**Kick-off: battery robotic lawn mower**

We are to develop and build a robotic lawn mower for a large garden-tool company, which will sell it under its own name. It needs a machine for owners of small lawns, up to 400 m², inside a buried boundary wire. The company reviews its suppliers every year, so the figures below must hold in its own tests. Plan for 30,000 a year.

**Mowing**
- Cut at least 140 mm wide, at heights from 25 to 50 mm or beyond, set by hand from above without tools.
- Drive at 0.35 m/s or more, and climb a 30 % slope.
- Mow for one hour on a charge, at 18 V and an average draw of 36 W.

**Dock (already exists)**
- Two pins, 10 mm high, enter the nose from the front, 94 mm apart and 119 mm above the ground.
- It supplies 21 V at 1.2 A. Recharge within two hours.

**Size**
- At most 500 mm long, 420 mm wide and 260 mm high.
- At most 10 kg, so that one person can carry it.

**Knocks and weather**
- The nose takes a push of 150 N, 90 mm above the ground.
- The front running gear takes 320 N rearward when it meets a kerb at full speed.
- The stop control takes 200 N from a hand or a foot.
- It stays outdoors all season, to IP24.

**Safety and service**
- EN 50636-2-107 applies. The cutter must stop within 2 s of a press on the stop or of the machine being lifted.
- Owners change blades and battery themselves with a screwdriver.

We assemble in our own plant, which has moulding, presswork, machining and electronics test. Our regular suppliers cover castings, forgings, turned and headed parts, springs, rubber, extrusions, sheet metal, gears, motors, circuit boards, cable sets, plating and painting.

**Design reasoning**

**Grip and torque on the slope**

I start with the hill. At the 10 kg limit, a 30 % slope pulls back with 10 × 9.81 × 0.287 = 28 N. Grass adds about a tenth of the weight, 9 N. Shared by two driven wheels of 84 mm radius, that is 37.6 / 2 × 0.084 = 1.6 N m each.

A steered front axle would need a third actuator. With 258 mm between axles and 30° of lock it would turn on a radius of about 450 mm, which is poor in a corner of the wire. Two rear wheels that steer by their difference in speed turn on the spot, so I take those, 310 mm apart, with two casters under the nose.

A 42 mm brushless motor of 15 W at 4,000 rpm gives 0.036 N m. Three spur stages, 14:61, 14:60 and 14:58, make 77:1. At 75 % efficiency the wheel gets 2.1 N m; I rate it at 2.0. A worm of the same ratio at 45 % would give 1.25 N m and fail on the hill, though it would have held the mower when parked.

The motor can't sit on the axle. There it would span 63 to 105 mm above ground, where the battery box (top at 70) and the main board (at 98) lie. It goes 73 mm ahead and 22 mm up, and the gears lie in a flat side case.

The driver limits current so that the wheel sees at most 2.5 N m. On the last gear that is 2.5 / 0.03625 = 69 N at the teeth, and with a form factor of 2.7 the root sees 69 / (7 × 1.25) × 2.7 = 21 MPa. Whether warm, damp PA6 lasts at that must be worked out. The pinion is steel. The moulded gears alternate acetal, PA6, acetal, so that no gear runs on its own kind. Two 6000 bearings carry the stainless shaft, and a lip seal runs on a ground sleeve.

**A cutter that moves under a sealed lid**

A rigid bar would pass every stone's blow to the motor shaft. Three razor blades on free pivots fold back instead. With pivots at radius 54 the tips sweep 160 mm. At 3,300 rpm a 3 g blade pulls on its screw with 0.003 × 0.062 × 346² = 22 N. A 50 W motor drives the disc directly, without a gearbox.

For height I move only the motor, the disc and their shield. They hang on a 70 mm cup that slides through a wiper seal, so the rest of the machine stays closed. A fine single-start screw would lock itself but take many turns, and the dial could not show the height. I choose six starts with 42 mm lead: 300° of the dial gives 35 mm, from 20 to 55 mm, in eight settings 5 mm apart.

Such a steep thread can run back, so a sprung pin holds the dial. About 11 N on a 40° notch flank at radius 22.8 gives 0.21 N m. The 1 kg of cutter turns the screw with 10 × 0.042 / (2π) = 0.07 N m.

The cup is glass-filled PA6, which swells in the wet, so I leave 0.8 mm of play across it. At the lowest cut only 36 mm of cup is still in its guide, and the blade tips can tip by 0.8 / 36 × 80 = 1.8 mm. I accept that on a lawn.

At that cut the blades run 17 mm below the side guards' edge, within reach of fingers. So the blade shield, which rides with the cutter, ends in a rim of 44 teeth that reach 5 mm below the blades. The gaps are 2π × 84 / 44 − 4 = 8 mm, too narrow for a finger of 12 mm. The blade tips pass 4 mm inside the teeth, which leaves a tooth some room to bend on a bump.

**Knocks, stops and lifts**

A floating shell senses collisions simply, but needs a gap all round dial and keypad. I fix the shell, and read collisions from motor current, speed and an accelerometer. A push on the nose closes 0.3 mm, and then the comb bears on two shelves of the tub, each about 37 × 3 mm at its end: 150 / 222 = 0.7 MPa.

Each caster turns on an 8 mm stem in two bushes. The kerb's 320 N acts 51 mm below the middle of the lower bush: 16.3 N m, or 330 MPa in the stem. Annealed 304 would bend, so the stem depends on hard-drawn wire. The parts list says only 304; the temper must be added. Gussets and a box of ribs tie its post into the deck. When the nose is raised, the stem drops 6 mm and takes a magnet away from a Hall switch.

The stop button is a lever on two trunnions, so it responds wherever it is pressed. Pressing lifts two magnets from two Hall switches under the closed lid. Losing either signal shorts all motor windings through gates, without the controller.

**Power and leads**

Five 18650 cells give 18 V × 3.0 Ah = 54 W h. With 2.0 Ah cells a new pack would hold just the 36 W h of one run, with no reserve for ageing. The pack lies low between the wheels over a hatch, with the main board above it. The two arms of each bronze contact stand 9 mm apart, so a 10 mm pin spreads each 20 mm arm by 0.5 mm, for about 1.7 N. Leads from the nose run through forks on the deck, and the cutter's has a loop for its 35 mm stroke.

**Making 30,000 a year**

Nearly all large pieces are injection moulded, with 0.7° draft on most walls and 3.5° where mould halves shut on each other. ASA goes where most sun falls: shell, fascia, dial, wheel caps. Tub, lid, hatch and drive wheels are glass-filled PP; comb, guards and blade shield plain PP, which gives under a knock. Comb and drive wheels see sun too, so they need a UV-stabilised grade, not specified yet. Gear cases, cup, forks and disc are glass-filled PA6; the gear cases' bearing seats are bored after moulding.

The wheel and disc hubs are die cast in aluminium, with broached bores. Shafts are turned, pinions turned and hobbed, caster pins and stems cold headed, blades stamped, hardened and ground, and foam seals die cut. Motors, bearings, shaft seals, pack, switch and fasteners are bought.

**Putting together and servicing**

The tub comes first, with casters, complete drives, contacts, boards and switch. The cutter drops in from above, its shield goes on from below, and the lift screw is wound in. Lid, wheels, shell and nose follow, then pin and dial. Guards, battery, hatch, disc and blades go on from below. Owners undo six screws for the battery and one for each blade.

**Against the memo**

- Cut width: met, 160 mm. Height: met, 20 to 55 mm.
- Speed: met, 48 rpm is 0.42 m/s.
- Lawn: 0.16 × 0.42 × 3,600 = 242 m² an hour. Four runs in a day pass over 400 m² more than twice. Coverage to be tested.
- Slope: torque met. If 60 % of the weight rests on the drive wheels, they need a grip of about 0.67; wet grass to be tested. There is no parking brake, so I expect a slow creep on the steepest slope. The memo asks for no hold there, but creep after a stop is a hazard and stays open: we must ask the buyer whether any is allowed. If not, each drive needs a brake that latches without current. The manual must warn owners not to park the mower there, and its creep after a stop is to be tested.
- One hour at 36 W: to be tested. The 3.0 Ah cells still hold 2.4 Ah when worn to 80 %: the hour and the way home. The controller turns the mower back after 2.0 Ah, as refilling all 3.0 would take 2.5 h.
- Recharge: 2.0 / 1.2 = 1.7 h at full current; refilling for the way home and the taper at the end must fit into the other 0.3 h, which is to be tested. Otherwise the controller must end the charge sooner.
- Dock: pin spacing (94 mm) and height (119 mm) met; contact wear to be tested.
- Size: met, 444 mm over the wheel lugs, about 370 mm wide, 231 mm over the dial.
- Mass: met, 8.2 kg.
- Nose, 150 N: met at the shelves, 0.7 MPa where PP yields at some 25; the panel is to be tested.
- Kerb, 320 N: to be tested, the stem first.
- Stop, 200 N: pressed in the middle, about 75 N reaches the hinge and 125 N the shell's two ribs; at the front edge the hinge takes about 150 N. To be tested.
- IP24: every opening into the tub has a seal; to be tested.
- Stop within 2 s: electric braking, to be tested. If only the tail is lifted the casters don't drop; how the accelerometer then stops the cutter must be worked out.
- EN 50636-2-107: to be tested. At the lowest cut the shield's teeth end 15 mm above the ground, and a finger pushed under them and bent up can still reach the blades. The standard's probes must settle the depth and gaps of the teeth before release. The rim may also flatten grass before the cut or catch on bumps, which is to be tested at 20 mm.
- Blade and battery change: met, with a screwdriver.
- Volume: the processes suit 30,000 a year; tooling not costed.

design.py (build123d, millimetres) builds the pieces and their assembly, and ends with product, the parts list, where each made piece names the folder of its shop programs. Its other words: bodies: what moves as one, the first standing still; joins: how the copies of a body hold; joints: a tree, each at 0 in the pose drawn; stops: copies that meet at the end of a range; couples: gears, screws, belts and cables; followers: pushed along until they touch; rolls: how it runs on the floor; springs: their two ends; cables: drawn only; order: each copy with the way it comes from, and how far; show: about six seconds of the product at work; along: threaded on before the wire is fixed; yearly: how many are made in a year; spec: the ratings, loads, sizes and flows of such a product; drives: what moves each axis; tools: tool points with their payload. Part 1 of 4:

FILE: design.py
"""Robotic lawn mower for a boundary wire: two geared rear wheels, two casters, a disc with three swinging blades on a dial-set lift."""
import math
from functools import cache

from build123d import *


SIDES = (-1, 1)  # left, right
DRAFT = 0.7
SHUT_OFF = 3.5  # lean of the faces on which the halves of a mould shut
SQUEEZED = 0.75  # depth of an O-ring's groove over its cord
WALL = 3.5
SEAM = 0.3
LEAD_IN = 0.5  # chamfer at the mouth of a seat
BOSS, PILOT, CLEAR = 8.5, 3.1, 4.4  # for thread-forming screws 3.9
SMALL_BOSS, SMALL_PILOT, SMALL_CLEAR = 6.5, 2.3, 3.3  # for thread-forming screws 2.9

# Shell. Roof rows: x, crown z, panel y, panel step, rail y, rail z, rail foot y and z, shoulder y and z, eaves y and z
ROOF = [
    (-365, 142.5, 43, 0, 48, 142, 51, 141.5, 81, 140, 148, 131),
    (-320, 163.5, 47, 0.5, 53, 163, 56, 162, 91, 160, 152, 150),
    (-275, 183, 51, 2, 60, 183.5, 63, 180.5, 100, 177.5, 159, 167),
    (-230, 199.5, 53, 2.5, 66, 200, 70, 195, 108, 191, 165, 180.5),
    (-185, 212, 55, 3, 70, 213, 75, 205, 114, 201.5, 171, 190),
    (-140, 220.5, 57, 3, 72, 221.5, 80, 210.5, 119, 208, 175, 196),
    (-95, 225, 58, 3, 74, 226, 84, 213.5, 123, 211.5, 177, 199.5),
    (-50, 226, 59, 3, 76, 227, 88, 213.5, 127, 211.5, 177, 199.5),
    (-5, 223, 60, 3, 78, 224.5, 91, 210.5, 130, 208, 176, 196),
    (40, 216.5, 61, 3, 80, 217.5, 94, 204.5, 133, 201.5, 175, 190.5),
    (85, 206.5, 62, 3, 82, 207.5, 96, 196.5, 135, 192, 174, 182.5),
]
STEP_WIDTH = 2.5
SHOULDER_BLEND = 10  # under the crease of each shoulder
# Flank rows: x, y at the datum height, z of the knee, lean under the knee
FLANK_DATUM, FLANK_LEAN, FLANK_TOP, FLANK_FOOT = 200, 7, 240, 30
FLANK_FRONT = [(-375, 136, 131, 7), (-322, 146.5, 128, 7), (-254, 159, 125, 7)]
FLANK_REAR = [FLANK_FRONT[-1], (-213, 165.5, 132, 3.5), (-167, 172, 138, 2), (-95, 177.5, 138, 2), (-20, 178.5, 138, 2), (52, 175.5, 138, 2)]
TAIL_X, TAIL_Y, TAIL_LEAN, TAIL_BLEND = 78, 136, 2, 5
TAIL_SLOPE = [(56, 222), (76, 197)]  # the rear end of the spine, x and z
NOSE_X, NOSE_CORNER, CHEEK_CORNER, NOSE_Z = -360, (-356.5, 82), (-322, 152), 144
SKIRT_KNEE, SKIRT_TOE = (-322, 131), (-340, 51)
SKIRT_Z, TOOTH_Z, TAIL_Z = 51, 37, 133
ARCH = [(-205, SKIRT_Z, 14), (-167, 139, 0), (-126, 143, 0), (-86, 145, 0), (-46, 145, 20), (55, 173, 0), (66, 160, 0), (69, TAIL_Z, 0)]  # x, z, radius
SCALLOP_FLOOR = [(-322, 128), (-262, 147), (-250, 172), (-322, 172)]
SCALLOP_AT, SCALLOP_RISE, SCALLOP_FALL = (-262, 147, 170), 17, 4
INLAY = [(-177, 115, 2), (-116, 122, 300), (-62, 127.5, 300), (63, 134, 3), (59, 148, 3), (15, 149, 300), (-128, 160, 25)]  # x, y, radius
INLAY_FLOOR, INLAY_THICK, INLAY_DIP = 186, 2.5, 3
INLAY_SCREWS, INLAY_DRAINS = [(-128, 138), (-55, 141), (10, 140)], [(-92, 140), (40, 141)]
INLAY_RIBS, INLAY_RIB_X, INLAY_RIB_PITCH, INLAY_RIB_SKEW = 6, -97, 24, 19
DIAL_X, DIAL_FLOOR, DIAL_HOLE, DIAL_RING, DIAL_RING_Z = -154, 206.5, 64, 85, 210
DIAL_RECESS = [(-215, 41, 3), (-98, 52, 26)]
KEYPAD, KEYPAD_RECESS, KEYPAD_Z = [(-86, 33, 9), (-30, 42, 5)], [(-87, 34, 10), (-17, 45, 1)], 222
KEYS = [(x, y) for x in (-70, -57, -44) for y in (-20, 0, 20)]
KEY_SLOT, OVERLAY = (38, 15, 4), 0.2  # a window for each row of keys, so that the film gives under a finger
KEYPAD_LAMPS = [(-79, y) for y in (-15, -5, 5, 15)]
KEYBOARD_SCREWS, KEYBOARD_Z = [(x, s * 27) for x in (-79.5, -34.5) for s in SIDES], 210.6
KEY_COVER, KEY_COVER_Z, KEY_COVER_WALL = (62, 72, 9), 198, 3
STOP_AT, STOP_TILT = (22, 0, 216), 8  # middle of the seat of the button's surround
SURROUND, BUTTON = (82, 104, 12, -3), (48, 86, 4)  # length, width, corner radius, offset
RAIN_PINS = [(32.5, s * 5.5) for s in SIDES]
SHELL_POSTS = [(-294, 124, 149), (-150, 163, 181), (61, 70, 190)]  # x, y, seat z
CHEEK_SCREW, CHEEK_RIBS = (147, 110), (-317.8, -311, -304.2)  # y and z; x of the ribs that take it and hide its point
CHEEK_RIB, CHEEK_SEAT = 4, -319.4
BROW_RIBS, BROW_RIB_X, BROW_RIB_Z = (18, 69), (-347.3, -325), 131  # they back the fascia in a collision
BOARD, BOARD_HOLE = 1.6, 3.2

# Nose: rings of (x, y, z) from the middle outward, from the top down
NOSE = [
    [(NOSE_X, 33, 150), (*NOSE_CORNER, 150), (-351, 93, 150), (*CHEEK_CORNER, 150), (-314, 168, 150)],
    [(-359, 33, 119), (-355.5, 87, 119), (-351, 96, 120), (-322.5, 155, 130), (-316, 168, 131)],
    [(-356, 33, 80), (-353.5, 75, 80), (-346.5, 96, 80), (-333.5, 160, 80), (-331.5, 170, 80)],
    [(-356, 33, 45), (-353.5, 75, 45), (-349, 96, 45), (-341, 164, 45), (-340.5, 172, 45)],
]
NOSE_WALL = 3.8
NOSE_EDGE = [(0, 77), (95, 78), (152, 53), (157, 52.4), (157, 57), (151.2, 129), (149.1, 144.5), (94, 140.5), (83, 139.7), (0, 141.1)]  # its outline, y and z
PORT_PANEL, PORT_PANEL_X, PORT_PANEL_BEVEL = [(-73, 134, 4), (73, 134, 4), (70, 106, 6), (0, 96, 320), (-70, 106, 6)], -350.5, 20
PORT, PORT_Y, PORT_Z, PORT_END = (30, 18, 7), 47, 119, -326
DRAIN = [(-5, 127.5, 1), (5, 127.5, 1), (3.5, 122.5, 2.5), (-3.5, 122.5, 2.5)]
GRILLE, GRILLE_DEPTH = [(105, 83, 2), (110, 104, 3), (141, 117, 3), (147, 63, 2)], 1.8
LOUVRES = [[(104, z - 1.8), (104, z + 1.8), (139, z - 3.2, 0.4), (139, z - 4.4, 0.4)] for z in (83, 92, 101)]
GRILLE_EYE = [(130, 125, 1), (147, 128, 1), (144.5, 118, 1)]
COMB_FINS, FIN_PITCH, FIN_TOP, FIN_FOOT, FIN_X, FIN_SWEEP, FIN_RAKE = 10, 20, 76.3, 52, -358, 6, 4.5
COMB_BACK, COMB_WALL, COMB_TOP, COMB_Y, COMB_RAIL, FIN_ROOT = -335, 3, 94, 98, 2, 5
COMB_SCREWS = [(s * y, 88) for y in (30, 80) for s in SIDES]
WEDGE, WEDGE_FACE, WEDGE_TURN = [(96, 77, 1), (151.5, 52.5, 1.5), (121, 38, 4), (96, 38, 4)], (-352, 97, 38), (8, 8)

# Chassis
RIM_Z, DECK_Z, BAY_Z, FLOOR_Z = 150, 89, 78, 37
TUB_WALL, TUB_RIB, TUB_BLEND, DECK_RIB_X = 4, 2.8, 1.2, -228
TUB_FRONT, TUB_REAR, TUB_Y, WING_Y, WING_REAR, WING_RAKE = -300, 50, 88, 152, -104, 17
RIM = [(TUB_FRONT, 84, 12), (-258, WING_Y, 14), (WING_REAR - 1.5, WING_Y, 9), (WING_REAR, TUB_Y, 3), (TUB_REAR, TUB_Y, 9)]
BAY_R, WELL_FRONT, SKIRT_END = 92, -101, -123
WAIST_SCREW, WAIST_LUG, WAIST_POCKET = (-84, 95), (9, 135, 99.3), (3.8, 2.4)  # over each wheel motor: the width, foot and reach of its lug, and the pocket that cores it
LID_SCREWS = [((-307, 22), 0), ((-294.5, 106.3), -32), ((-215, 159), -90), ((-125, 159), -90), (WAIST_SCREW, -90), ((-5, 95), -90), ((57, 35), 180)]  # place and the way to the wall
LID_BOSS_Z, LID_Z, LID_TOP, LID_LIP, SEAL_HEIGHT, SEAL_PIPS = 137, 152.4, 156.4, 147, 3, (30, 5.7, 1.6)  # the pips' number, width and height
DOME, DOME_Z, LID_WALL = (254, 144, 20, -89), 182.8, 4
TUB_CLIPS, TUB_BAND, TUB_NOTCH = [(-144, 95), (-149.5, 95)], (-205, -138, 131, 141), [(-84, 36), (-74.5, 43.5), (-72.5, 43.5), (-72, 36)]
BATTERY, BATTERY_PLAY, BATTERY_BOX, BOX_Z = (68, 94, 22), 0.5, (70, 100, 5), 66  # the play is on each side
HATCH, HATCH_Z = (97, 134, 10), 32.7
GASKET, GASKET_GAP = 2, 1.3  # closed-cell foam, free and squeezed
HATCH_SCREWS = [*((i * 44, 0) for i in SIDES), *((i * 28, k * 60) for i in SIDES for k in SIDES)]
BATTERY_LEAD, PLUG_WINDOW = (12, -24), (44, 36, 5)  # finger and thumb reach the pack's plug from the hatch
KEYPAD_LEAD, RAIN_SOCKET, VENT, VENT_HOLE = (-58, 10), (-40, -10), (-80, 52), 6.4
GROMMET, GROMMET_HOLE, GROMMET_WALL, THIN_LEAD = (-76, -54), 12, 2.4, 3.7
LANE_Y, LANE_Z, LANE_FORKS, LANE_SLOT = 60, 118, (-205, -165), 5.4  # the way of the leads from the nose
SWITCH_X, SWITCH_Z, SWITCH_HOLE, SWITCH_BOOT = 48, 115, (19.2, 12.9), 0.8
MAIN_BOARD, MAIN_BOARD_Z, MAIN_SCREWS = (86, 144, 3), 98, [(i * 28, k * 48) for i in SIDES for k in SIDES]
FRONT_BOARD, FRONT_BOARD_AT, FRONT_SCREWS = (34, 156, 3), (-267, 0, 115.5), [(8, s * 42) for s in SIDES]
STOP_BOARD, STOP_BOARD_AT, STOP_SCREWS = (20, 98, 2), (-48.5, 0, 177.6), [(0, s * 28) for s in SIDES]
SENSOR_WALL = 1.6  # the lid between the stop button's magnets and their Hall switches
KEY_BOARD, KEY_BOARD_X = (54, 64, 5), -57
CONTACT_X, CONTACT_WIDTH, CONTACT_THICK, CONTACT_GAP, CONTACT_ARM, CONTACT_FLARE, CONTACT_BEND = -320, 10, 0.46, 9, 20, 25, 1.5
BUFFER_Y = (36, 74)  # shelves that back the comb and the fascia in a collision
CONTACT_SEAL, LUG_THICK = (3, 2), 0.6  # O-ring round each contact's screw; ring terminals
SMALL_NUT, CONTACT_WASHER = 2.4, (9, 3.2, 0.8)
CONTACT_POST_X = CONTACT_X + SMALL_NUT + CONTACT_WASHER[2]
GUARD_SCREWS, GUARD_SHELF, GUARD_FLANGE_END = [(x, 138) for x in (-140, -190, -240)], (130, -255), -205
GUARD_SECTION = [(150.5, DECK_Z), (151.5, 45, 3), (168, 40), (168, 37), (148.3, 42.5), (147.4, DECK_Z - 3), (GUARD_SHELF[0], DECK_Z - 3), (GUARD_SHELF[0], DECK_Z)]
GUARD_SIDE = [(-122.5, 95), (-121, 71, 8), (-101, 55, 14), (-93, 34), (-233, 34), (-238, 48, 2), (-323, 48), (-320, 95)]  # both ends lean for the mould's shut-off
GUARD_TOOTH, TOOTH_ROOT = ((-321.5, 149.5), (-312, 160)), 5
GUARD_TEETH = [(-290, -273, 166.5), (-251, -244, 161)]  # front x, rear x, y

# Wheel drives. Places are (x, z); heights run outward from the robot's middle plane
AXLE, MOTOR_AXIS = (0, 84), (-73, 106)
STAGES = [(0.8, 14, 61), (1, 14, 60), (1.25, 14, 58)]  # module, pinion, wheel
SHIFT, BACKLASH = 0.3, 0.14
GATE_PAD, GATE_PAD_AT = 3, (8.5, 0)  # on the web of each cluster gear, clear of the face that it runs on
STAGE_H = [(106.5, 111.5), (112.3, 118.3), (119, 126)]  # faces of the three wheels
CASE_BACK, CASE_FLOOR, COVER_IN, COVER_OUT, COVER_RIB = 100, 103.5, 128.8, 131.8, 135
CASE_TOP = COVER_IN - GASKET_GAP
CASE_R, CASE_WALL, EAR_R = (37, 35.5, 42), 3.2, 5.5  # round the motor, the second pin and the axle
CASE_EARS = [(-97, 138.5), (-111, 89.5), (-40, 50), (35, 54), (38, 109)]
COVER_SCREWS = [(-100.5, 113), (-82, 79), (-67, 134)]
COVER_HUB_R, COVER_RING_R, COVER_RIB_ANGLES = 8.5, 22, range(103, 260, 30)
COVER_BOSS, COVER_BOSS_R, COVER_DIMPLE, COVER_RUN, COVER_LOBE = (-60.5, 109), 15.5, (-97, 93), 22, (51, 26, 12)  # a lobe's reach and spread; angle of its webs
GEAR_PIN, PIN_FOOT, PIN_SLOT = (6, 28), 101.5, 0.6  # the first pin's slot is so much longer than wide
WHEEL_MOTOR, WHEEL_MOTOR_PILOT, WHEEL_MOTOR_PCD, WHEEL_MOTOR_SHAFT = (42, 62), 16, 28, 5
PINION_H, PINION_FLAT = (105, 113), 2
MOTOR_SEAL, MOTOR_SEAL_GAP = (46, 52, 3), 1.9  # closed-cell foam: bore, outside and free thickness; squeezed
BEARING, LIP_SEAL, SLEEVE = (10, 26, 8), (14, 22, 5), 13  # ball bearing 6000; the seal runs on an inner ring IR 10x14x13
BEARING_SEAT, END_FLOAT = BEARING[1] - 0.05, 0.2  # bored after moulding
SHAFT_COLLAR, SHAFT_FLATS, HUB_FLATS, SHAFT_THREAD, SHAFT_END = 14, 12, 8.4, 8, 176
HUB_H, WHEEL_HUB, WHEEL_HUB_HEX = (COVER_IN + BEARING[2] + SLEEVE, 163), 17, 22
FLATS_H = (HUB_H[0] - 1.3, HUB_H[1] - 2.5)  # the flats start inside the sleeve and end inside the hub, so that the nut clamps the hub
SHAFT_RELIEF = (6.3, 2)  # the thread's run-out
WHEEL_R, TREAD_R, TREAD_WALL, TREAD_H, LUGS, LUG_ROOT, LUG_TIP = 84, 77, 4, (137, 173), 12, 9.5, 7
WHEEL_WEB, WHEEL_PHASE = (154, 158), 2
CAP_R, CAP_FOOT, CAP_WALL, CAP_HOOKS, CAP_CATCH, CAP_BARB = 72, 163, 2.2, 6, 167, 0.7
HOOK_WINDOW = (69.3, 6.6)  # inner edge and half width of the window right under each hook
CAP_FACE = [(CAP_R, 175, 1.5), (66, 176.3, 0), (46, 182, 140), (25, 184, 0), (18.5, 180.3, 0), (9, 181.8, 80), (0, 181.8, 0)]

# Casters
CASTER_AT, TRAIL, CASTER_R, CASTER_WIDTH = (-274, 66), 16, 30, 22
STEM, STEM_HEAD, STEM_Z, STEM_CLIP_Z, STEM_TOP, CASTER_DROP = 8, 13, 63, 108, 111.5, 6
CASTER_POST, POST_CAP = 16.5, (94, 114, 1)  # the cap's foot, its inner top and its wall
CASTER_BOSS, BUSH = (77, STEM_CLIP_Z - CASTER_DROP - 1), (8, 10, 10, 15)  # bore, outside, length, flange
STEM_GROOVE = (7, 0.95)  # for a retaining washer DIN 6799
CASTER_PIN, FORK_GAP, FORK_WALL = 5, 24, 3.5
FORK_GUSSET = 12  # reach of the gusset behind the fork's boss, which takes the gate outside the bush's flange
CASTER_BOX, CASTER_BOX_Z, CASTER_GUSSET = 13, 108, (78, 34)  # half the width and the top of the ribs round the cap; foot and reach of those under the deck
MAGNET = (5, 3)  # N42, on the stems and in the stop button's toes, each with its marked south pole downward, since all Hall switches lie face up

# Cutter and lift for a cut 160 wide and 20 to 55 high, drawn at the highest
CUT_HEIGHT, STROKE, DIAL_TURN, DIAL_STEPS = 55, 35, 300, 8
LEAD, STARTS = STROKE * 360 / DIAL_TURN, 6
THREAD_R, THREAD_DEPTH, THREAD_CREST, THREAD_PLAY, THREAD_Z = 19, 3, 1.9, 0.3, (126, 172.6)
NECK, NECK_TOP, NECK_SEAL_Z, DIAL_HEX, DIAL_SEAT, COLLAR_Z = 26, 204, 196, 13, 218, (175.6, 178.6)
NECK_FLANGE, STUB, STUB_TOP, LIFT_CLIP = 2.5, 16, 207.5, (12, 23, 1.3)  # a retaining washer DIN 6799 hangs the lift screw on the lid
CUP, CUP_Z, CUP_WALL, CUP_KEY_R, CUP_KEY, GUIDE_TOP, NUT_TOP, CUTTER_LEAD_R = 70, (72, 160), 3, 39, (8, 16), 158, 171, 28
WIPER, FACE_SEAL, GUIDE_PLAY, GUIDE_LANDS = (CUP, 78, 5), (52, 1.5), 0.8, (0, 50, 130, 180, 230, 310)
CUTTER_MOTOR, CUTTER_PILOT, CUTTER_PCD, CUTTER_SHOULDER, CUTTER_SHAFT, CUTTER_FLAT = (57, 48), 22, 44, 12, 8, 3
CUTTER_PEG, CUTTER_PEG_R, LARGE_WASHER = 3, 17, (12, 4.3, 1)
SHIELD_R, SHIELD_WALL, SHIELD_FOOT = 87, 2.5, 60
SHIELD_TEETH = (44, 4, 50)  # their number, width and lower end, 5 under the blades
SHIELD_SCREW_R, SHIELD_SEAT, DISH_R, DISH_Z = 23.5, 65.5, (19, 29), (63.5, 66.5)
DISC_R, DISC_Z, DISC_SCREW_R, HUB, HUB_FLANGE, HUB_TOP, LABYRINTH_R = 66, (56, 59), 13, 15, 36, 69, 35
BLADE, BLADES, BLADE_PIVOT_R, BLADE_TAIL, BLADE_HOLE, BLADE_BEVEL = (35, 18, 0.61), 3, 54, 9.5, 6.3, 20
SCREW_GATE, GATE_RELIEF = (DIAL_HEX / 2 - 1.2, 0), (3.6, 0.7)  # the dial's seat is sunk over the scar of the lift screw's gate
LUG = 6.8  # half the width of the lift screw's stop lug
INSERT, HUB_PLAY, HUB_BOSS = (5, 6), 0.06, 6.5
DIAL_TOP, DIAL_GRIPS, DIAL_GRIP, DIAL_CAP = 231, 6, [(34.5, 8, 219), (29.5, 8.6, 231.5)], (43, 1)  # a finger pocket's back, half width and height, at its floor and at the top
DETENT_R, DETENT_Z, DETENT_DEPTH, DETENT_SPRING = 22.8, 206, 0.7, (5.5, 0.7)
DETENT_PIN, DETENT_HEAD, DETENT_TAIL = 6, 12, (3.8, 5)

# Stop button, in the frame of its seat: a lever on two trunnions, whose toes rest on the lid and rise when it is pressed
BUTTON_TOP, BUTTON_WALL, BUTTON_GAP, BUTTON_SWING = 10, 2.8, (0.6, 1.5), 6  # the gap is wider behind the cap
BUTTON_RIB, BUTTON_RIB_X, BUTTON_RIB_Y = 1.7, (-13, 13), (-34, -8, 8, 34)
HINGE_X, HINGE_Z, TRUNNION, TRUNNION_Y = -38, -2.6, 5, 34
LEG_Y, LEG_THICK, TOE_X, TOE, TOE_TOP, MAGNET_Z = 41.6, 3.2, -66, 9, -37.6, -41.6
LEG = [(TOE_X + 3.5, TOE_TOP), (-42.5, -27), (-41, HINGE_Z), (-40.5, -1), (4, -1), (4, HINGE_Z), (-22.5, -13.5, 14), (-30, -35.5, 3), (TOE_X + 3.5, -41)]
BUTTON_SPRINGS, BUTTON_SPRING, SURROUND_SCREWS, SURROUND_FOOT = [(0, s * 23) for s in SIDES], (10, 0.7), [(-35, s * 22) for s in SIDES], -7
STOP_WINDOW, STIRRUP, STIRRUP_FLOOR, STIRRUP_WALL = (52.5, 95, 5, 21.75), 22, -12, 2.8  # the window is in the robot's frame


def tan(degrees):
    return math.tan(math.radians(degrees))


def polar(r, degrees, about=(0, 0)):
    return (about[0] + r * math.cos(math.radians(degrees)), about[1] + r * math.sin(math.radians(degrees)))


def both(points):
    """Points and their mirror images across y = 0, in order round an outline."""
    return [*points, *((x, -y, *rest) for x, y, *rest in reversed(points) if y)]


def shifted(places, by):
    return [(x + by[0], y + by[1], *rest) for x, y, *rest in places]


def oblong(length, width, radius, x=0):
    return both([(x - length / 2, width / 2, radius), (x + length / 2, width / 2, radius)])


def outline(corners, inset=0.0, z=0.0, plane=Plane.XY):
    """A face through corners (x, y, radius), drawn in by inset."""
    points = [Vector(c[0], c[1]) for c in corners]
    hand = math.copysign(1, sum(a.cross(b).Z for a, b in zip(points, points[1:] + points[:1])))
    runs = []
    for before, here, after, corner in zip(points[-1:] + points[:-1], points, points[1:] + points[:1], corners):
        a, b = (here - before).normalized(), (after - here).normalized()
        here += Vector(-a.Y - b.Y, a.X + b.X) * (hand * inset / (1 + a.dot(b))) + Vector(0, 0, z)
        if len(corner) > 2 and corner[2]:
            half = math.acos(a.dot(b)) / 2
            radius = corner[2] - inset * hand * math.copysign(1, a.cross(b).Z)
            reach = radius * math.tan(half)
            runs.append([here - a * reach, here + (b - a).normalized() * radius * (1 / math.cos(half) - 1), here + b * reach])
        else:
            runs.append([here])
    edges = []
    for run, following in zip(runs, runs[1:] + runs[:1]):
        edges += [Edge.make_three_point_arc(*run)] if len(run) > 1 else []
        edges.append(Edge.make_line(run[-1], following[0]))
    return plane.location * Face(Wire(edges))


def prism(corners, wide, narrow, inset=0.0, draft=DRAFT, plane=Plane.XY):
    """A drafted block over corners: full size at the height wide, drawn in toward the height narrow."""
    ends = [outline(corners, inset, wide, plane), outline(corners, inset + abs(narrow - wide) * tan(draft), narrow, plane)]
    return Solid.make_loft([end.outer_wire() for end in ends], ruled=True)


def bosses(places, d, tip, root, draft=DRAFT, mode=Mode.ADD, plane=Plane.XY):
    """Round bosses, d across at the height tip and wider toward root; subtracted, they are drafted pockets."""
    low, high = sorted((tip, root))
    radii = [d / 2 + abs(z - tip) * tan(draft) for z in (low, high)]
    with Locations(*(plane.location * Pos(p[0], p[1], (low + high) / 2) for p in places)):
        Cone(*radii, high - low, mode=mode) if draft else Cylinder(d / 2, high - low, mode=mode)


def holes(places, d, start, end, plane=Plane.XY):
    bosses(places, d, start, end, 0, Mode.SUBTRACT, plane)


def cored(places, d, mouth, end, plane=Plane.XY):
    """Deep moulded holes, drafted from their mouths; d across half-way in."""
    bosses(places, d - abs(end - mouth) * tan(0.55), end, mouth, 0.55, Mode.SUBTRACT, plane)


def lead_ins(places, d, mouth, way, size=LEAD_IN, plane=Plane.XY):
    """Chamfers the mouths of holes; way is 1 where the holes run upward from there, and -1 where downward."""
    bosses(places, d - 0.2, mouth + way * (size + 0.1), mouth, 45, Mode.SUBTRACT, plane)


def pilots(places, d, mouth, end, under, plane=Plane.XY):
    """Cored holes that stop at a solid's face, under a skin that shows."""
    with BuildPart(mode=Mode.PRIVATE) as pins:
        bosses(places, d - abs(end - mouth) * tan(0.55), end, mouth, 0.55, plane=plane)
        add(under, mode=Mode.INTERSECT)
    return pins.part


def turned(profile):
    """A body of revolution about z from corners (r, z, radius)."""
    return Solid.revolve(outline(profile, plane=Plane.XZ), 360, Axis.Z)


def rib(a, b, thick, tip, root, plane=Plane.XY, draft=0.55):
    """A drafted rib from a to b, thick at the height root."""
    across = (Vector(b[0] - a[0], b[1] - a[1]).normalized() * thick / 2).rotate(Axis.Z, 90)
    corners = [(p[0] + s * across.X, p[1] + s * across.Y) for p, s in ((a, 1), (b, 1), (b, -1), (a, -1))]
    return prism(corners, root, tip, draft=draft, plane=plane)


def edges_at(shape, z):
    """The level edges of a shape at the height z."""
    return ShapeList(edge for edge in shape.edges() if all(abs((edge @ t).Z - z) < 0.01 for t in (0, 0.5, 1)))


def rounded(block, z, radius):
    """A block whose level edges at the height z are rounded."""
    return block.fillet(radius, edges_at(block, z))


CENTRE = [(0, 0)]
ALONG_X = Plane.YZ  # sketches in y and z, heights along x
ALONG_Y = Plane.XZ  # sketches in x and z, heights along -y
STOP_PLANE = Plane(Location(STOP_AT, (0, STOP_TILT, 0)))
HINGE_AT = STOP_PLANE.from_local_coords((HINGE_X, 0, HINGE_Z))


# ---------------------------------------------------------------- shell

def roof_section(k, inset):
    """The right half of the roof across row k, from the crown outward, inset under the skin."""
    x, crown, panel, step, rail_y, rail_z, foot_y, foot_z, shoulder_y, shoulder_z, eaves_y, eaves_z = ROOF[k]
    before, after = ROOF[max(k - 1, 0)], ROOF[min(k + 1, len(ROOF) - 1)]
    drop = inset * math.hypot(1, (after[1] - before[1]) / (after[0] - before[0]))
    fall = (shoulder_z - eaves_z) / (eaves_y - shoulder_y)
    points = [Vector(*p) for p in ((0, crown), (panel, rail_z - step), (panel + STEP_WIDTH, rail_z), (rail_y, rail_z), (foot_y, foot_z), (shoulder_y, shoulder_z), (200, eaves_z - fall * (200 - eaves_y)))]
    ways = [(b - a).normalized() for a, b in zip(points, points[1:])]
    shifts = [Vector(a.Y + b.Y, -a.X - b.X) / (1 + a.dot(b)) for a, b in zip([ways[0], *ways], [*ways, ways[-1]])]
    return [(x, (p.X + s.X * inset) * bool(p.X), p.Y + s.Y * drop) for p, s in zip(points, shifts)]


@cache
def roof(inset):
    sections = []
    for k in range(len(ROOF)):
        crown, *right = roof_section(k, inset)
        ring = both([*right, (*right[-1][:2], FLANK_FOOT - 10)])
        sections.append(Wire([Edge.make_three_point_arc(ring[-1], crown, ring[0]), *(Edge.make_line(a, b) for a, b in zip(ring, ring[1:]))]))
    return Solid.make_loft(sections)


def flank_point(row, level, inset):
    x, y, knee, lean = row
    z = (FLANK_TOP, knee, FLANK_FOOT)[level]
    return (x, y - inset + (FLANK_DATUM - max(z, knee)) * tan(FLANK_LEAN) + max(knee - z, 0) * tan(lean), z)


@cache
def flanks(inset):
    """The sides and the tail, lofted downward through three rings."""
    rings = []
    for level in range(3):
        runs = [[flank_point(row, level, inset) for row in rows] for rows in (FLANK_FRONT, FLANK_REAR)]
        z = runs[1][-1][2]
        spread = (FLANK_DATUM - z) * tan(TAIL_LEAN) - inset
        runs[1][-1] = (runs[1][-1][0] + spread / 2, *runs[1][-1][1:])
        ends = Vector(runs[1][-1]), Vector(TAIL_X - 3 + spread, TAIL_Y, z)
        runs.append([tuple(p) for p in (ends[0], sum(ends, Vector()) / 2 + (ends[1] - ends[0]).normalized().rotate(Axis.Z, 90) * (TAIL_BLEND - inset / 8), ends[1])])
        runs += [[(x, -y, h) for x, y, h in run] for run in runs]
        edges = [Edge.make_spline([Vector(p) for p in run], parameters=[row[0] for row in rows]) if rows else Edge.make_three_point_arc(*run) for run, rows in zip(runs, (FLANK_FRONT, FLANK_REAR, None) * 2)]
        rings.append(Wire([*edges, Edge.make_three_point_arc(runs[2][-1], (TAIL_X + spread, 0, z), runs[5][-1]), Edge.make_line(runs[0][0], runs[3][0])]))
    return Solid.make_loft(rings, ruled=True)


@cache
def ahead_of_shell():
    """All that lies before the shell's front edge."""
    (ax, ay), (bx, by) = NOSE_CORNER, CHEEK_CORNER
    brow = both([(NOSE_X, ay / 2.5, 0), (ax, ay, 0), (bx + (bx - ax) * 0.8, by + (by - ay) * 0.8, 0), (100, 210, 0)])
    toe = SKIRT_KNEE[0] + (SKIRT_TOE[0] - SKIRT_KNEE[0]) * SKIRT_KNEE[1] / (SKIRT_KNEE[1] - SKIRT_TOE[1])
    skirt = [(toe, 0), SKIRT_KNEE, (SKIRT_KNEE[0] + 1, 200), (-200, 200), (-200, 0)]
    with BuildPart() as ahead:
        with Locations((-350, 0, 130)):
            Box(140, 410, 240)
        add(prism(brow, 0, 260, -NOSE_Z * tan(DRAFT)), mode=Mode.SUBTRACT)
        add([prism(skirt, s * 210, s * (by - 3), draft=0, plane=ALONG_Y) for s in SIDES], mode=Mode.SUBTRACT)
    return ahead.part


@cache
def under_shell():
    """All that lies under the shell's lower edge, with the wheel arches."""
    return prism([(-420, 0), (-420, SKIRT_Z), *ARCH, (140, TAIL_Z), (140, 0)], -260, 260, draft=0, plane=ALONG_Y)


def scallop(inset):
    plane = Plane(Location(SCALLOP_AT) * Rot(-SCALLOP_FALL, -SCALLOP_RISE, 0))
    floor = [((x - SCALLOP_AT[0]) / math.cos(math.radians(SCALLOP_RISE)), y - SCALLOP_AT[1]) for x, y in SCALLOP_FLOOR]
    right = prism(floor, 9, -inset, -9 * tan(45) - inset * 1.4, 45, plane)
    return [right, right.mirror(Plane.XZ)]


def pockets(inset):
    """The deep and the shallow recesses of the roof, grown by inset."""
    inlay = rounded(prism(INLAY, 216, INLAY_FLOOR - inset, -inset - 0.2), INLAY_FLOOR - inset, WALL / 2 + inset)
    dial = prism(both(DIAL_RECESS), 230, DIAL_FLOOR - inset, -inset - 1, 6)
    stop = prism(oblong(*SURROUND), 12, -inset, -inset - 2.8, 12, STOP_PLANE)
    keypad = prism(both(KEYPAD_RECESS), 230, KEYPAD_Z - inset, -inset * 1.6 - 5, 30)
    return [inlay, inlay.mirror(Plane.XZ), dial], [*scallop(inset), stop, keypad]


@cache
def shell_body(inset, blend=0.0):
    """The shell as one solid, inset under its skin; blend rounds it under the rails, at the eaves and round the deep recesses."""
    (ax, az), (bx, bz) = TAIL_SLOPE
    slope = [(ax, az), (2 * bx - ax, 2 * bz - az), (130, 2 * bz - az), (130, 250), (ax, 250)]
    (deep, shallow), (*_, rail, _, shoulder, _) = pockets(inset), roof_section(len(ROOF) // 2, inset)
    with BuildPart() as body:
        add(roof(inset))
        if blend:
            for crease, radius in ((shoulder, SHOULDER_BLEND), (rail, blend)):
                fillet([body.edges().sort_by_distance(point)[0] for point in both([crease])], radius)
        add(flanks(inset), mode=Mode.INTERSECT)
        if blend:
            fillet([edge for edge in body.edges(Select.NEW) if abs((edge @ 1 - edge @ 0).X) > 50], blend)
        add(prism(slope, -200, 200, -inset, 0, ALONG_Y), mode=Mode.SUBTRACT)
        for pocket in deep:
            add(pocket, mode=Mode.SUBTRACT)
            if blend:
                fillet(body.edges(Select.NEW), blend)
        for pocket in shallow:
            add(pocket, mode=Mode.SUBTRACT)
    return body.part


def on_seat(places, z):
    """Where places of the stop button's frame lie in the robot's."""
    return [tuple(STOP_PLANE.from_local_coords((x, y, z))) for x, y in places]


def over_seat(corners, z, inset=0.0):
    """An upright, drafted block that ends below on the plane z of the stop button's frame."""
    return prism(corners, STOP_AT[2] + 10, STOP_AT[2] - 22, inset - 10 * tan(SHUT_OFF), SHUT_OFF).split(STOP_PLANE.offset(z), Keep.TOP)


def surround_cups(d, z):
    with BuildPart(mode=Mode.PRIVATE) as cups:
        bosses(on_seat(SURROUND_SCREWS, SURROUND_FOOT / 2), d, STOP_AT[2] - 8, STOP_AT[2] + 10)
        split(bisect_by=STOP_PLANE.offset(z), keep=Keep.TOP)
    return cups.part


def stop_openings():
    """The window under the stop button, the slots for its legs, the cradles for its trunnions and the cups for its surround's bosses."""
    r, (x, _, z) = TRUNNION / 2 + 0.1, HINGE_AT
    slots = [over_seat(shifted(oblong(22, LEG_THICK + 1, 0), (x + 6.3, s * LEG_Y)), STIRRUP_FLOOR + 1) for s in SIDES]
    cradle = [(x - r - 0.1, z + 6), (x - r, z - r, r - 0.01), (x + r, z - r, r - 0.01), (x + r + 0.1, z + 6)]
    cradles = [prism(cradle, s * (TRUNNION_Y - 0.4), s * LEG_Y, draft=0, plane=ALONG_Y) for s in SIDES]
    return [over_seat(oblong(*STOP_WINDOW), STIRRUP_FLOOR), *slots, *cradles, *surround_cups(SMALL_BOSS + 1.6, SURROUND_FOOT).solids()]


def make_shell():
    length, _, _, middle = STOP_WINDOW
    with BuildPart() as fittings:
        for x, y, seat in SHELL_POSTS:
            bosses(both([(x, y)]), BOSS, seat, seat + 30)
        bosses(KEYBOARD_SCREWS, SMALL_BOSS, KEYBOARD_Z + BOARD, KEYPAD_Z)
        add([rib((x, s * (CHEEK_SCREW[0] - 6)), (x, s * 170), CHEEK_RIB, CHEEK_SCREW[1] - 7, 160) for x in CHEEK_RIBS for s in SIDES])
        add([rib(*((x, s * y) for x in BROW_RIB_X), 2.4, BROW_RIB_Z, 165) for y in BROW_RIBS for s in SIDES])
        # Open stirrups for the stop button's springs, off which rain and clippings run; blocks for its cradles
        add([over_seat(shifted(oblong(length + 2 * STIRRUP_WALL, STIRRUP, 0), (middle, y)), STIRRUP_FLOOR - WALL) for x, y in BUTTON_SPRINGS])
        add([over_seat(shifted(oblong(TRUNNION + 5.6, 10, 0), (HINGE_AT.X, s * (TRUNNION_Y + 2))), HINGE_Z - TRUNNION) for s in SIDES])
        add(surround_cups(SMALL_BOSS + 6, SURROUND_FOOT - 2.4))
        add(shell_body(WALL / 2), mode=Mode.INTERSECT)
    with BuildPart() as landings:
        add([rib((middle + length / 2 - 8, y * 1.3), (middle + length / 2 + 1, y * 1.3), 2.4, STOP_AT[2] - 8, STOP_AT[2] - 17) for x, y in BUTTON_SPRINGS])
        split(bisect_by=Plane(Location(HINGE_AT, (0, STOP_TILT + BUTTON_SWING, 0))), keep=Keep.BOTTOM)
    with BuildPart() as shell:
        add(shell_body(0))
        add(shell_body(WALL, WALL / 2), mode=Mode.SUBTRACT)
        add(ahead_of_shell(), mode=Mode.SUBTRACT)
        add(under_shell(), mode=Mode.SUBTRACT)
        add(fittings.part)
        # Ring under the dial, with its pointer
        add(Pos(DIAL_X, 0) * turned([(DIAL_RING / 2 - 3, DIAL_FLOOR - 1), (DIAL_RING / 2, DIAL_FLOOR - 1), (DIAL_RING / 2 - 0.2, DIAL_RING_Z), (DIAL_RING / 2 - 2.8, DIAL_RING_Z)]))
        fillet(shell.edges(Select.NEW).sort_by_distance((DIAL_X, 0, DIAL_FLOOR))[0], WALL / 2)
        add(prism([(DIAL_X - DIAL_RING / 2 - 6, 0), (DIAL_X - DIAL_RING / 2 + 1, 4), (DIAL_X - DIAL_RING / 2 + 1, -4)], DIAL_FLOOR - 2, DIAL_RING_Z - 0.5))
        holes([(DIAL_X, 0)], DIAL_HOLE, DIAL_FLOOR - 5, DIAL_FLOOR + 1)
        add([prism(shifted(oblong(*KEY_SLOT), middle), KEYPAD_Z + 1, KEYPAD_Z - 5) for middle in KEYS if middle[0] == KEY_BOARD_X], mode=Mode.SUBTRACT)
        holes(KEYPAD_LAMPS, 3, KEYPAD_Z - 5, KEYPAD_Z + 1)
        holes(KEYBOARD_SCREWS, SMALL_PILOT, KEYBOARD_Z, KEYPAD_Z - 1.2)
        holes(both(INLAY_SCREWS), SMALL_CLEAR, INLAY_FLOOR - 5, INLAY_FLOOR + 1)
        holes(both(INLAY_DRAINS), 6, INLAY_FLOOR - 5, INLAY_FLOOR + 1)
        for x, y, seat in SHELL_POSTS:
            add(pilots(both([(x, y)]), PILOT, seat, seat + 24, shell_body(WALL - 1)), mode=Mode.SUBTRACT)
        holes([(s * CHEEK_SCREW[0], CHEEK_SCREW[1]) for s in SIDES], SMALL_PILOT, CHEEK_RIBS[0] - 3, CHEEK_RIBS[-1] + 3, ALONG_X)
        # Seat of the stop button: the springs' spigots, and two ribs on which its rear skirt lands
        add(stop_openings(), mode=Mode.SUBTRACT)
        add(landings.part)
        floor = on_seat(BUTTON_SPRINGS, STIRRUP_FLOOR)
        bosses(floor, BUTTON_SPRING[0] - 3.6, floor[0][2] + 3, floor[0][2] - 1)
        holes(on_seat(RAIN_PINS, -WALL / 2) + on_seat(SURROUND_SCREWS, SURROUND_FOOT - 1.2), SMALL_CLEAR + 0.3, 200, 230)
    return shell.part


@cache
def nose(shift):
    """The faceted nose as one solid, moved back by shift."""
    rings = [Wire.make_polygon(both([*((x + shift, y, z) for x, y, z in ring), (-290 + shift, *ring[-1][1:])])) for ring in NOSE]
    return Solid.make_loft(rings, ruled=True)


def mirrored(corners):
    return [(-c[0], *c[1:]) for c in corners]


def port(side, inset=0.0):
    return [(side * PORT_Y + y, PORT_Z + z, r + inset) for y, z, r in oblong(PORT[0] + 2 * inset, PORT[1] + 2 * inset, PORT[2])]


@cache
def nose_body(inset):
    """The nose with its sunken port panel, inset behind its face."""
    with BuildPart() as body:
        add(nose(inset))
        add(prism(PORT_PANEL, -364, PORT_PANEL_X + inset * 0.8, -inset * 0.8 - 6 * tan(PORT_PANEL_BEVEL), PORT_PANEL_BEVEL, ALONG_X), mode=Mode.SUBTRACT)
    return body.part


def make_fascia():
    cheek_screws = [(s * CHEEK_SCREW[0], CHEEK_SCREW[1]) for s in SIDES]
    seat = CHEEK_SEAT
    with BuildPart() as grilles:
        for hand in (list, mirrored):
            add([prism(hand(corners), -355, -318, -0.3, 1, ALONG_X) for corners in (GRILLE, GRILLE_EYE)])
        add([prism(hand(louvre), -330, -356, draft=0.55, plane=ALONG_X) for louvre in LOUVRES for hand in (list, mirrored)], mode=Mode.SUBTRACT)
        add(nose(GRILLE_DEPTH), mode=Mode.SUBTRACT)
    with BuildPart() as fittings:
        add([prism(port(s, 2), PORT_PANEL_X + 1, PORT_END, plane=ALONG_X) for s in SIDES])
        bosses(COMB_SCREWS, SMALL_BOSS, COMB_BACK - COMB_WALL, -360, plane=ALONG_X)
        bosses(cheek_screws, 10.4, seat, -340, plane=ALONG_X)
        add(nose(NOSE_WALL * 0.7), mode=Mode.INTERSECT)
    with BuildPart() as fascia:
        add(nose_body(0))
        add(nose_body(NOSE_WALL), mode=Mode.SUBTRACT)
        add(grilles.part, mode=Mode.SUBTRACT)
        add(fittings.part)
        add(prism([*NOSE_EDGE, *mirrored(NOSE_EDGE[-2:0:-1])], -314, -365, -0.1, plane=ALONG_X), mode=Mode.INTERSECT)
        add([prism(port(s), PORT_PANEL_X - 1, PORT_END + 1, plane=ALONG_X) for s in SIDES], mode=Mode.SUBTRACT)
        add(prism(DRAIN, -356, PORT_PANEL_X + 6, plane=ALONG_X), mode=Mode.SUBTRACT)
        bosses(cheek_screws, 7, seat - 2.5, -340, mode=Mode.SUBTRACT, plane=ALONG_X)
        holes(cheek_screws, SMALL_CLEAR, seat - 3, seat + 1, ALONG_X)
        add(pilots(COMB_SCREWS, SMALL_PILOT, COMB_BACK - COMB_WALL, -356, nose(2.6), ALONG_X), mode=Mode.SUBTRACT)
    return fascia.part


def wedge(inset):
    """The right corner wedge of the comb as a solid, inset under its skin."""
    block = prism([(y, z, max(r, inset + 0.6)) for y, z, r in WEDGE], COMB_BACK + bool(inset), -362, inset, plane=ALONG_X)
    face = Plane(Location(WEDGE_FACE) * Rot(0, 0, -WEDGE_TURN[1]) * Rot(0, 90 + WEDGE_TURN[0], 0))
    return block.split(face.offset(inset), Keep.TOP)


def fin_tip(y):
    return FIN_X + FIN_SWEEP * (y / (COMB_FINS * FIN_PITCH / 2)) ** 2


def fin(y):
    """A fin with its rounded roots."""
    wall, foot = COMB_BACK - COMB_WALL, FIN_ROOT + 1.6
    half = lambda tip: [(tip, 1.05, 0.9), (wall, 1.4, FIN_ROOT), (wall, foot), (wall + 1, foot)]
    rings = [outline(shifted(both(half(fin_tip(y) + rake)), (0, y)), z=z).outer_wire() for rake, z in ((0, FIN_FOOT - 1), (FIN_RAKE, FIN_TOP + 1))]
    return Solid.make_loft(rings, ruled=True)


def make_comb():
    places, wall = [(k - (COMB_FINS - 1) / 2) * FIN_PITCH for k in range(COMB_FINS)], COMB_BACK - COMB_WALL
    with BuildPart() as rail:
        add(prism(both([*((fin_tip(y) + FIN_RAKE - 0.4, y) for y in (*places[COMB_FINS // 2 :], COMB_Y - 1)), (wall + 1, COMB_Y - 1.3)]), FIN_TOP - COMB_RAIL - 1, FIN_TOP + 1, draft=0))
        add(rib((-COMB_Y, FIN_TOP + 0.5 - COMB_RAIL / 2), (COMB_Y, FIN_TOP + 0.5 - COMB_RAIL / 2), COMB_RAIL + 1.4, FIN_X - 1, COMB_BACK, ALONG_X), mode=Mode.INTERSECT)
    with BuildPart() as comb:
        add([rail.part, *(fin(y) for y in places)])
        add(prism([(-COMB_Y, FIN_FOOT + 0.1), (COMB_Y, FIN_FOOT + 0.1), (COMB_Y, FIN_TOP), (-COMB_Y, FIN_TOP)], COMB_BACK, FIN_X - 1, plane=ALONG_X), mode=Mode.INTERSECT)
        add(prism([(-COMB_Y, FIN_FOOT), (COMB_Y, FIN_FOOT), (COMB_Y, COMB_TOP, 4), (-COMB_Y, COMB_TOP, 4)], COMB_BACK, wall, plane=ALONG_X))
        add([wedge(0), wedge(0).mirror(Plane.XZ)])
        add([wedge(2.4), wedge(2.4).mirror(Plane.XZ), *fin_grooves()], mode=Mode.SUBTRACT)
        holes(COMB_SCREWS, SMALL_CLEAR, COMB_BACK + 1, COMB_BACK - 4, ALONG_X)
    return comb.part


def fin_grooves():
    """They core out the fins' roots from behind"""
    groove = lambda y: [(y - 2.8, FIN_FOOT + 1.5), (y + 2.8, FIN_FOOT + 1.5), (y + 2.8, FIN_TOP - 1.5), (y - 2.8, FIN_TOP - 1.5)]
    return [prism(groove((k - (COMB_FINS - 1) / 2) * FIN_PITCH), COMB_BACK, COMB_BACK - COMB_WALL, draft=35, plane=ALONG_X) for k in range(COMB_FINS)]


@cache
def inlay_body(drop):
    """All that lies under the dished face of the right shoulder inlay, drop below it."""
    sections = []
    for x, *_, shoulder_y, shoulder_z, eaves_y, eaves_z in ROOF[3:]:
        foot = shoulder_z - INLAY_DIP - 1.5 - drop
        sections.append(Wire.make_polygon([(x, shoulder_y - 7, foot + 2 * (INLAY_DIP + 1.5)), (x, shoulder_y + 7, foot), (x, eaves_y, eaves_z + 1 - drop), (x, eaves_y, 170), (x, shoulder_y - 7, 170)]))
    return Solid.make_loft(sections)


@cache
def make_right_inlay():
    with BuildPart() as ribs:
        for k in range(INLAY_RIBS):
            x = INLAY_RIB_X + k * INLAY_RIB_PITCH
            add(rib((x - 10 * tan(INLAY_RIB_SKEW), 130 + k * 1.5), (x + 24 * tan(INLAY_RIB_SKEW), 164), 2.2, 215, 190))
        add(inlay_body(-0.8), mode=Mode.INTERSECT)
    with BuildPart() as posts:
        bosses(INLAY_SCREWS, SMALL_BOSS, INLAY_FLOOR, 215)
        add(inlay_body(INLAY_THICK / 2), mode=Mode.INTERSECT)
    with BuildPart() as inlay:
        add(inlay_body(0))
        add(ribs.part)
        add(prism(INLAY, INLAY_FLOOR, 216, SEAM), mode=Mode.INTERSECT)
        add(inlay_body(INLAY_THICK), mode=Mode.SUBTRACT)
        add(posts.part)
        add(pilots(INLAY_SCREWS, SMALL_PILOT, INLAY_FLOOR, INLAY_FLOOR + 21, inlay_body(1.8)), mode=Mode.SUBTRACT)
    return inlay.part


def other_hand(piece, about=Plane.XZ):
    with BuildPart() as twin:
        add(piece)
        mirror(about=about, mode=Mode.REPLACE)
    return twin.part


def make_left_inlay():
    return other_hand(make_right_inlay())


def flat(face, thick, bores=(), d=0):
    """A flat piece on z = 0."""
    with BuildPart() as piece:
        extrude(face, thick, dir=(0, 0, 1))
        if bores:
            holes(bores, d, 0, thick)
    return piece.part


def make_keypad_overlay():
    return flat(outline(both(KEYPAD), 0.2), OVERLAY)


KEY_COVER_RIM = KEYPAD_Z - WALL - GASKET_GAP


def make_keypad_cover():
    """A tray that shuts the keypad's board in against the shell"""
    rim, floor = oblong(*KEY_COVER, KEY_BOARD_X), KEY_COVER_Z + GROMMET_WALL
    with BuildPart() as cover:
        add(prism(rim, KEY_COVER_RIM, KEY_COVER_Z))
        add(prism(rim, KEY_COVER_RIM, floor, KEY_COVER_WALL), mode=Mode.SUBTRACT)
        bosses(KEYBOARD_SCREWS, SMALL_BOSS, KEYBOARD_Z, floor - 1)
        cored(KEYBOARD_SCREWS, SMALL_CLEAR, KEYBOARD_Z, KEY_COVER_Z)
        holes([KEYPAD_LEAD, RAIN_SOCKET], GROMMET_HOLE, KEY_COVER_Z, floor)
    return cover.part


def make_keypad_gasket():
    return flat(outline(oblong(*KEY_COVER)) - outline(oblong(*KEY_COVER), KEY_COVER_WALL), GASKET)


def make_surround():
    (length, width, radius), (gap, behind) = BUTTON, BUTTON_GAP
    with BuildPart() as surround:
        add(prism(oblong(*SURROUND), 0, 3))
        chamfer(surround.edges().group_by(Axis.Z)[-1], 1.2)
        add(prism(oblong(length + behind - gap, width, radius, (behind - gap) / 2), 3, 0, -gap), mode=Mode.SUBTRACT)
        bosses(SURROUND_SCREWS, SMALL_BOSS - 0.3, SURROUND_FOOT, 0)
        cored(SURROUND_SCREWS, SMALL_PILOT, SURROUND_FOOT, 1)
        holes(RAIN_PINS, SMALL_CLEAR, 0, 3)
    return surround.part


TOES = both([(TOE_X, LEG_Y)])


def make_stop_button():
    under, sole = BUTTON_TOP - BUTTON_WALL, STOP_PLANE.to_local_coords(Vector(0, 0, DOME_Z))
    with BuildPart() as legs:
        add(prism(LEG, -50, 50, draft=0, plane=ALONG_Y))
        add(Compound([rib((TOE_X, y), (BUTTON[0] / 2, y), LEG_THICK, MAGNET_Z - 2, 0) for x, y in TOES]), mode=Mode.INTERSECT)
        bosses(TOES, TOE - 0.2, MAGNET_Z - 3, TOE_TOP)
        split(bisect_by=Plane(Location(sole, (0, -STOP_TILT, 0))), keep=Keep.TOP)
    with BuildPart() as button:
        add(prism(oblong(*BUTTON), HINGE_Z, BUTTON_TOP))
        chamfer(button.edges().group_by(Axis.Z)[-1], 2)
        add(rounded(prism(oblong(*BUTTON[:2], BUTTON_WALL + 2), HINGE_Z, under, BUTTON_WALL), under, BUTTON_WALL / 2), mode=Mode.SUBTRACT)
        length, width = (size / 2 - BUTTON_WALL / 2 for size in BUTTON[:2])
        add([rib((x, -width), (x, width), BUTTON_RIB, HINGE_Z + 0.5, under + 0.2) for x in BUTTON_RIB_X])
        add([rib((-length, y), (length, y), BUTTON_RIB, HINGE_Z + 1, under + 0.1) for y in BUTTON_RIB_Y])
        add(legs.part)
        for s in SIDES:
            bosses([(HINGE_X, HINGE_Z)], TRUNNION, s * TRUNNION_Y, s * (LEG_Y + 1), 0, plane=ALONG_Y)
        bosses(BUTTON_SPRINGS, BUTTON_SPRING[0] - 2.6, under - 5, under)
        cored(BUTTON_SPRINGS, BUTTON_SPRING[0] - 5.6, under - 5, under)
        # The magnets lie on the floors of their pockets, so that neither can drop onto the lid
        holes(TOES, MAGNET[0] + 0.2, MAGNET_Z, TOE_TOP)
    return button.part


def hexagon(across_flats):
    return [polar(across_flats / math.sqrt(3), 60 * k) for k in range(6)]

def finger_pockets(grow):
    """The dial's finger pockets, grown by grow."""
    rings = [outline([(46, w + 1.5), (r - 1, w, 1), (r, 0, 25), (r - 1, -w, 1), (46, -w - 1.5)], -grow, z - grow * (z < DIAL_TOP)).outer_wire() for r, w, z in DIAL_GRIP]
    return [Rot(0, 0, 360 * k / DIAL_GRIPS) * Solid.make_loft(rings, ruled=True) for k in range(DIAL_GRIPS)]


def dial_body(inset):
    """The dial's outside as one solid, inset under its skin."""
    skirt, foot = DIAL_RING / 2 - inset, DIAL_RING_Z + 0.6
    with BuildPart() as body:
        add(turned([(0, DIAL_TOP - inset), (32.5 - inset * 0.7, DIAL_TOP - inset, 1), (37 - inset, 223 - inset * 0.3, 20), (38.5 - inset, 215.3 - inset * 0.8), (skirt - 0.1, 214.5 - inset * 0.8, 0.5), (skirt, foot), (0, foot)]))
        add(finger_pockets(inset), mode=Mode.SUBTRACT)
    return body.part


def make_dial():
    cap_r, floor, socket, foot = DIAL_CAP[0] / 2 + 0.2, DIAL_TOP - 4, DIAL_HEX / 2 + 3.8, STUB_TOP + 0.3
    with BuildPart() as dial:
        add(dial_body(0))
        add(dial_body(2.4), mode=Mode.SUBTRACT)
        add(turned([
            (0, DIAL_TOP - 1), (DETENT_R + 1.6, DIAL_TOP - 1), (DETENT_R + 1.2, DETENT_Z), (DETENT_R - 1.2, DETENT_Z), (DETENT_R - 1.5, floor - 2.5),
            (16.3, floor - 2.5), (16, NECK_TOP + 0.1), (13.8, NECK_TOP + 0.1), (13.5, floor - 2.5), (socket + 0.3, floor - 2.5), (socket, foot), (0, foot),
        ]))
        add(turned([(0, floor), (cap_r, floor), (cap_r + 0.5, DIAL_TOP), (0, DIAL_TOP)]), mode=Mode.SUBTRACT)
        add(prism(hexagon(DIAL_HEX + 0.4), foot, DIAL_SEAT), mode=Mode.SUBTRACT)
        lead_ins(CENTRE, DIAL_HEX, foot, 1, 1.5)
        bosses(CENTRE, DIAL_HEX + 2, DIAL_SEAT + 2.5, floor, mode=Mode.SUBTRACT)
        holes(CENTRE, CLEAR, DIAL_SEAT, floor)
        holes([SCREW_GATE], GATE_RELIEF[0], DIAL_SEAT, DIAL_SEAT + GATE_RELIEF[1])
        # One notch for each 5 mm of cutting height
        with PolarLocations(DETENT_R, DIAL_STEPS, 0, DIAL_TURN, endpoint=True), Locations((0, 0, DETENT_Z + DETENT_DEPTH - DETENT_PIN / 2)):
            Cylinder(DETENT_PIN / 2, 5, rotation=(0, 90, 0), mode=Mode.SUBTRACT)
    return dial.part


def make_dial_cap():
    """Self-adhesive: it keeps rain out of the well of the dial's screw, and is peeled off to reach it."""
    with BuildPart() as cap:
        bosses(CENTRE, DIAL_CAP[0], 0, DIAL_CAP[1], 0)
    return cap.part


# ---------------------------------------------------------------- chassis

DIAL = [(DIAL_X, 0)]
CASTERS = both([CASTER_AT])
PORTS = [(s * PORT_Y, PORT_Z) for s in SIDES]
LID_PLACES = both([place for place, way in LID_SCREWS])


@cache
def tub_body(inset):
    """The tub as one solid, inset under its skin: wide deck in front, deep well between the wheels, the cutter's bay and the battery's box."""
    deck, knee, draw = DECK_Z + inset, LID_LIP - 1, lambda z: inset + (RIM_Z - z) * tan(DRAFT)
    rake = WING_RAKE * (knee - deck) / (knee - DECK_Z)
    low_rim = [(x - rake * (x in (WING_REAR, WING_REAR - 1.5)), y, r) for x, y, r in RIM]
    well = both([(WELL_FRONT, TUB_Y, 0), RIM[-1]])
    with BuildPart() as body:
        rings = [outline(both(corners), draw(z), z).outer_wire() for corners, z in ((RIM, RIM_Z), (RIM, knee), (low_rim, deck))]
        add(Solid.make_loft(rings, ruled=True))
        if inset == TUB_WALL:
            fillet(edges_at(body, deck), TUB_BLEND)
        add(prism(well, knee, FLOOR_Z + inset, draw(knee)))
        bosses(DIAL, 2 * (BAY_R + inset), BAY_Z + inset, FLOOR_Z - 1, mode=Mode.SUBTRACT)
        add(prism(oblong(*BATTERY_BOX), FLOOR_Z - 1, BOX_Z + inset, -inset), mode=Mode.SUBTRACT)
    return body.part


def key_slot(side, grow):
    """The upright slot in the guide in which a key of the motor cup slides."""
    half = CUP_KEY[0] / 2 + 0.25 + grow
    return [(DIAL_X + s * half, side * y, r) for s, y, r in ((-1, CUP / 2 - 2, 0), (1, CUP / 2 - 2, 0), (1, CUP_KEY_R + half, half - 0.5), (-1, CUP_KEY_R + half, half - 0.5))]


def caster_ribs(x, y):
    """They lead a blow on a caster from its post into the front wall and the ribs of the deck: gussets under the deck, and a box round the cap above it."""
    foot, reach = CASTER_GUSSET
    gussets = [rib((TUB_FRONT + 2.5, y), (x + reach + 12, y), TUB_WALL, foot, DECK_Z + 1), rib((x, y - reach), (x, y + reach), TUB_WALL, foot, DECK_Z + 1)]
    gussets += [rib(polar(-CASTER_BOX * 1.5, a, (x, y)), polar(CASTER_BOX * 1.5, a, (x, y)), TUB_RIB, foot + 1, DECK_Z + 1) for a in (45, 135)]
    box = [rib((TUB_FRONT + 2.5, y + s * CASTER_BOX), (DECK_RIB_X, y + s * CASTER_BOX), TUB_RIB, CASTER_BOX_Z, DECK_Z + 1) for s in SIDES]
    box += [rib((x + s * CASTER_BOX, y - CASTER_BOX), (x + s * CASTER_BOX, y + CASTER_BOX), TUB_RIB, CASTER_BOX_Z - 3, DECK_Z + 1) for s in SIDES]
    return gussets + box


def waist_lug(side):
    """The side slide forms this boss of the lid's screws, so it runs right back to the wall."""
    width, foot, reach = WAIST_LUG
    corners = [(WAIST_SCREW[0] + s * width / 2, z, r) for s, z, r in ((-1, foot, 2), (1, foot, 2), (1, LID_LIP - 0.5, 0), (-1, LID_LIP - 0.5, 0))]
    return prism(corners, -side * (TUB_Y - 2.5), -side * reach, plane=ALONG_Y)


def waist_pocket(side):
    return prism(shifted(oblong(*WAIST_POCKET, 0.6), (WAIST_SCREW[0], side * (TUB_Y + WAIST_POCKET[1] / 2 + 0.1))), LID_LIP, LID_BOSS_Z)
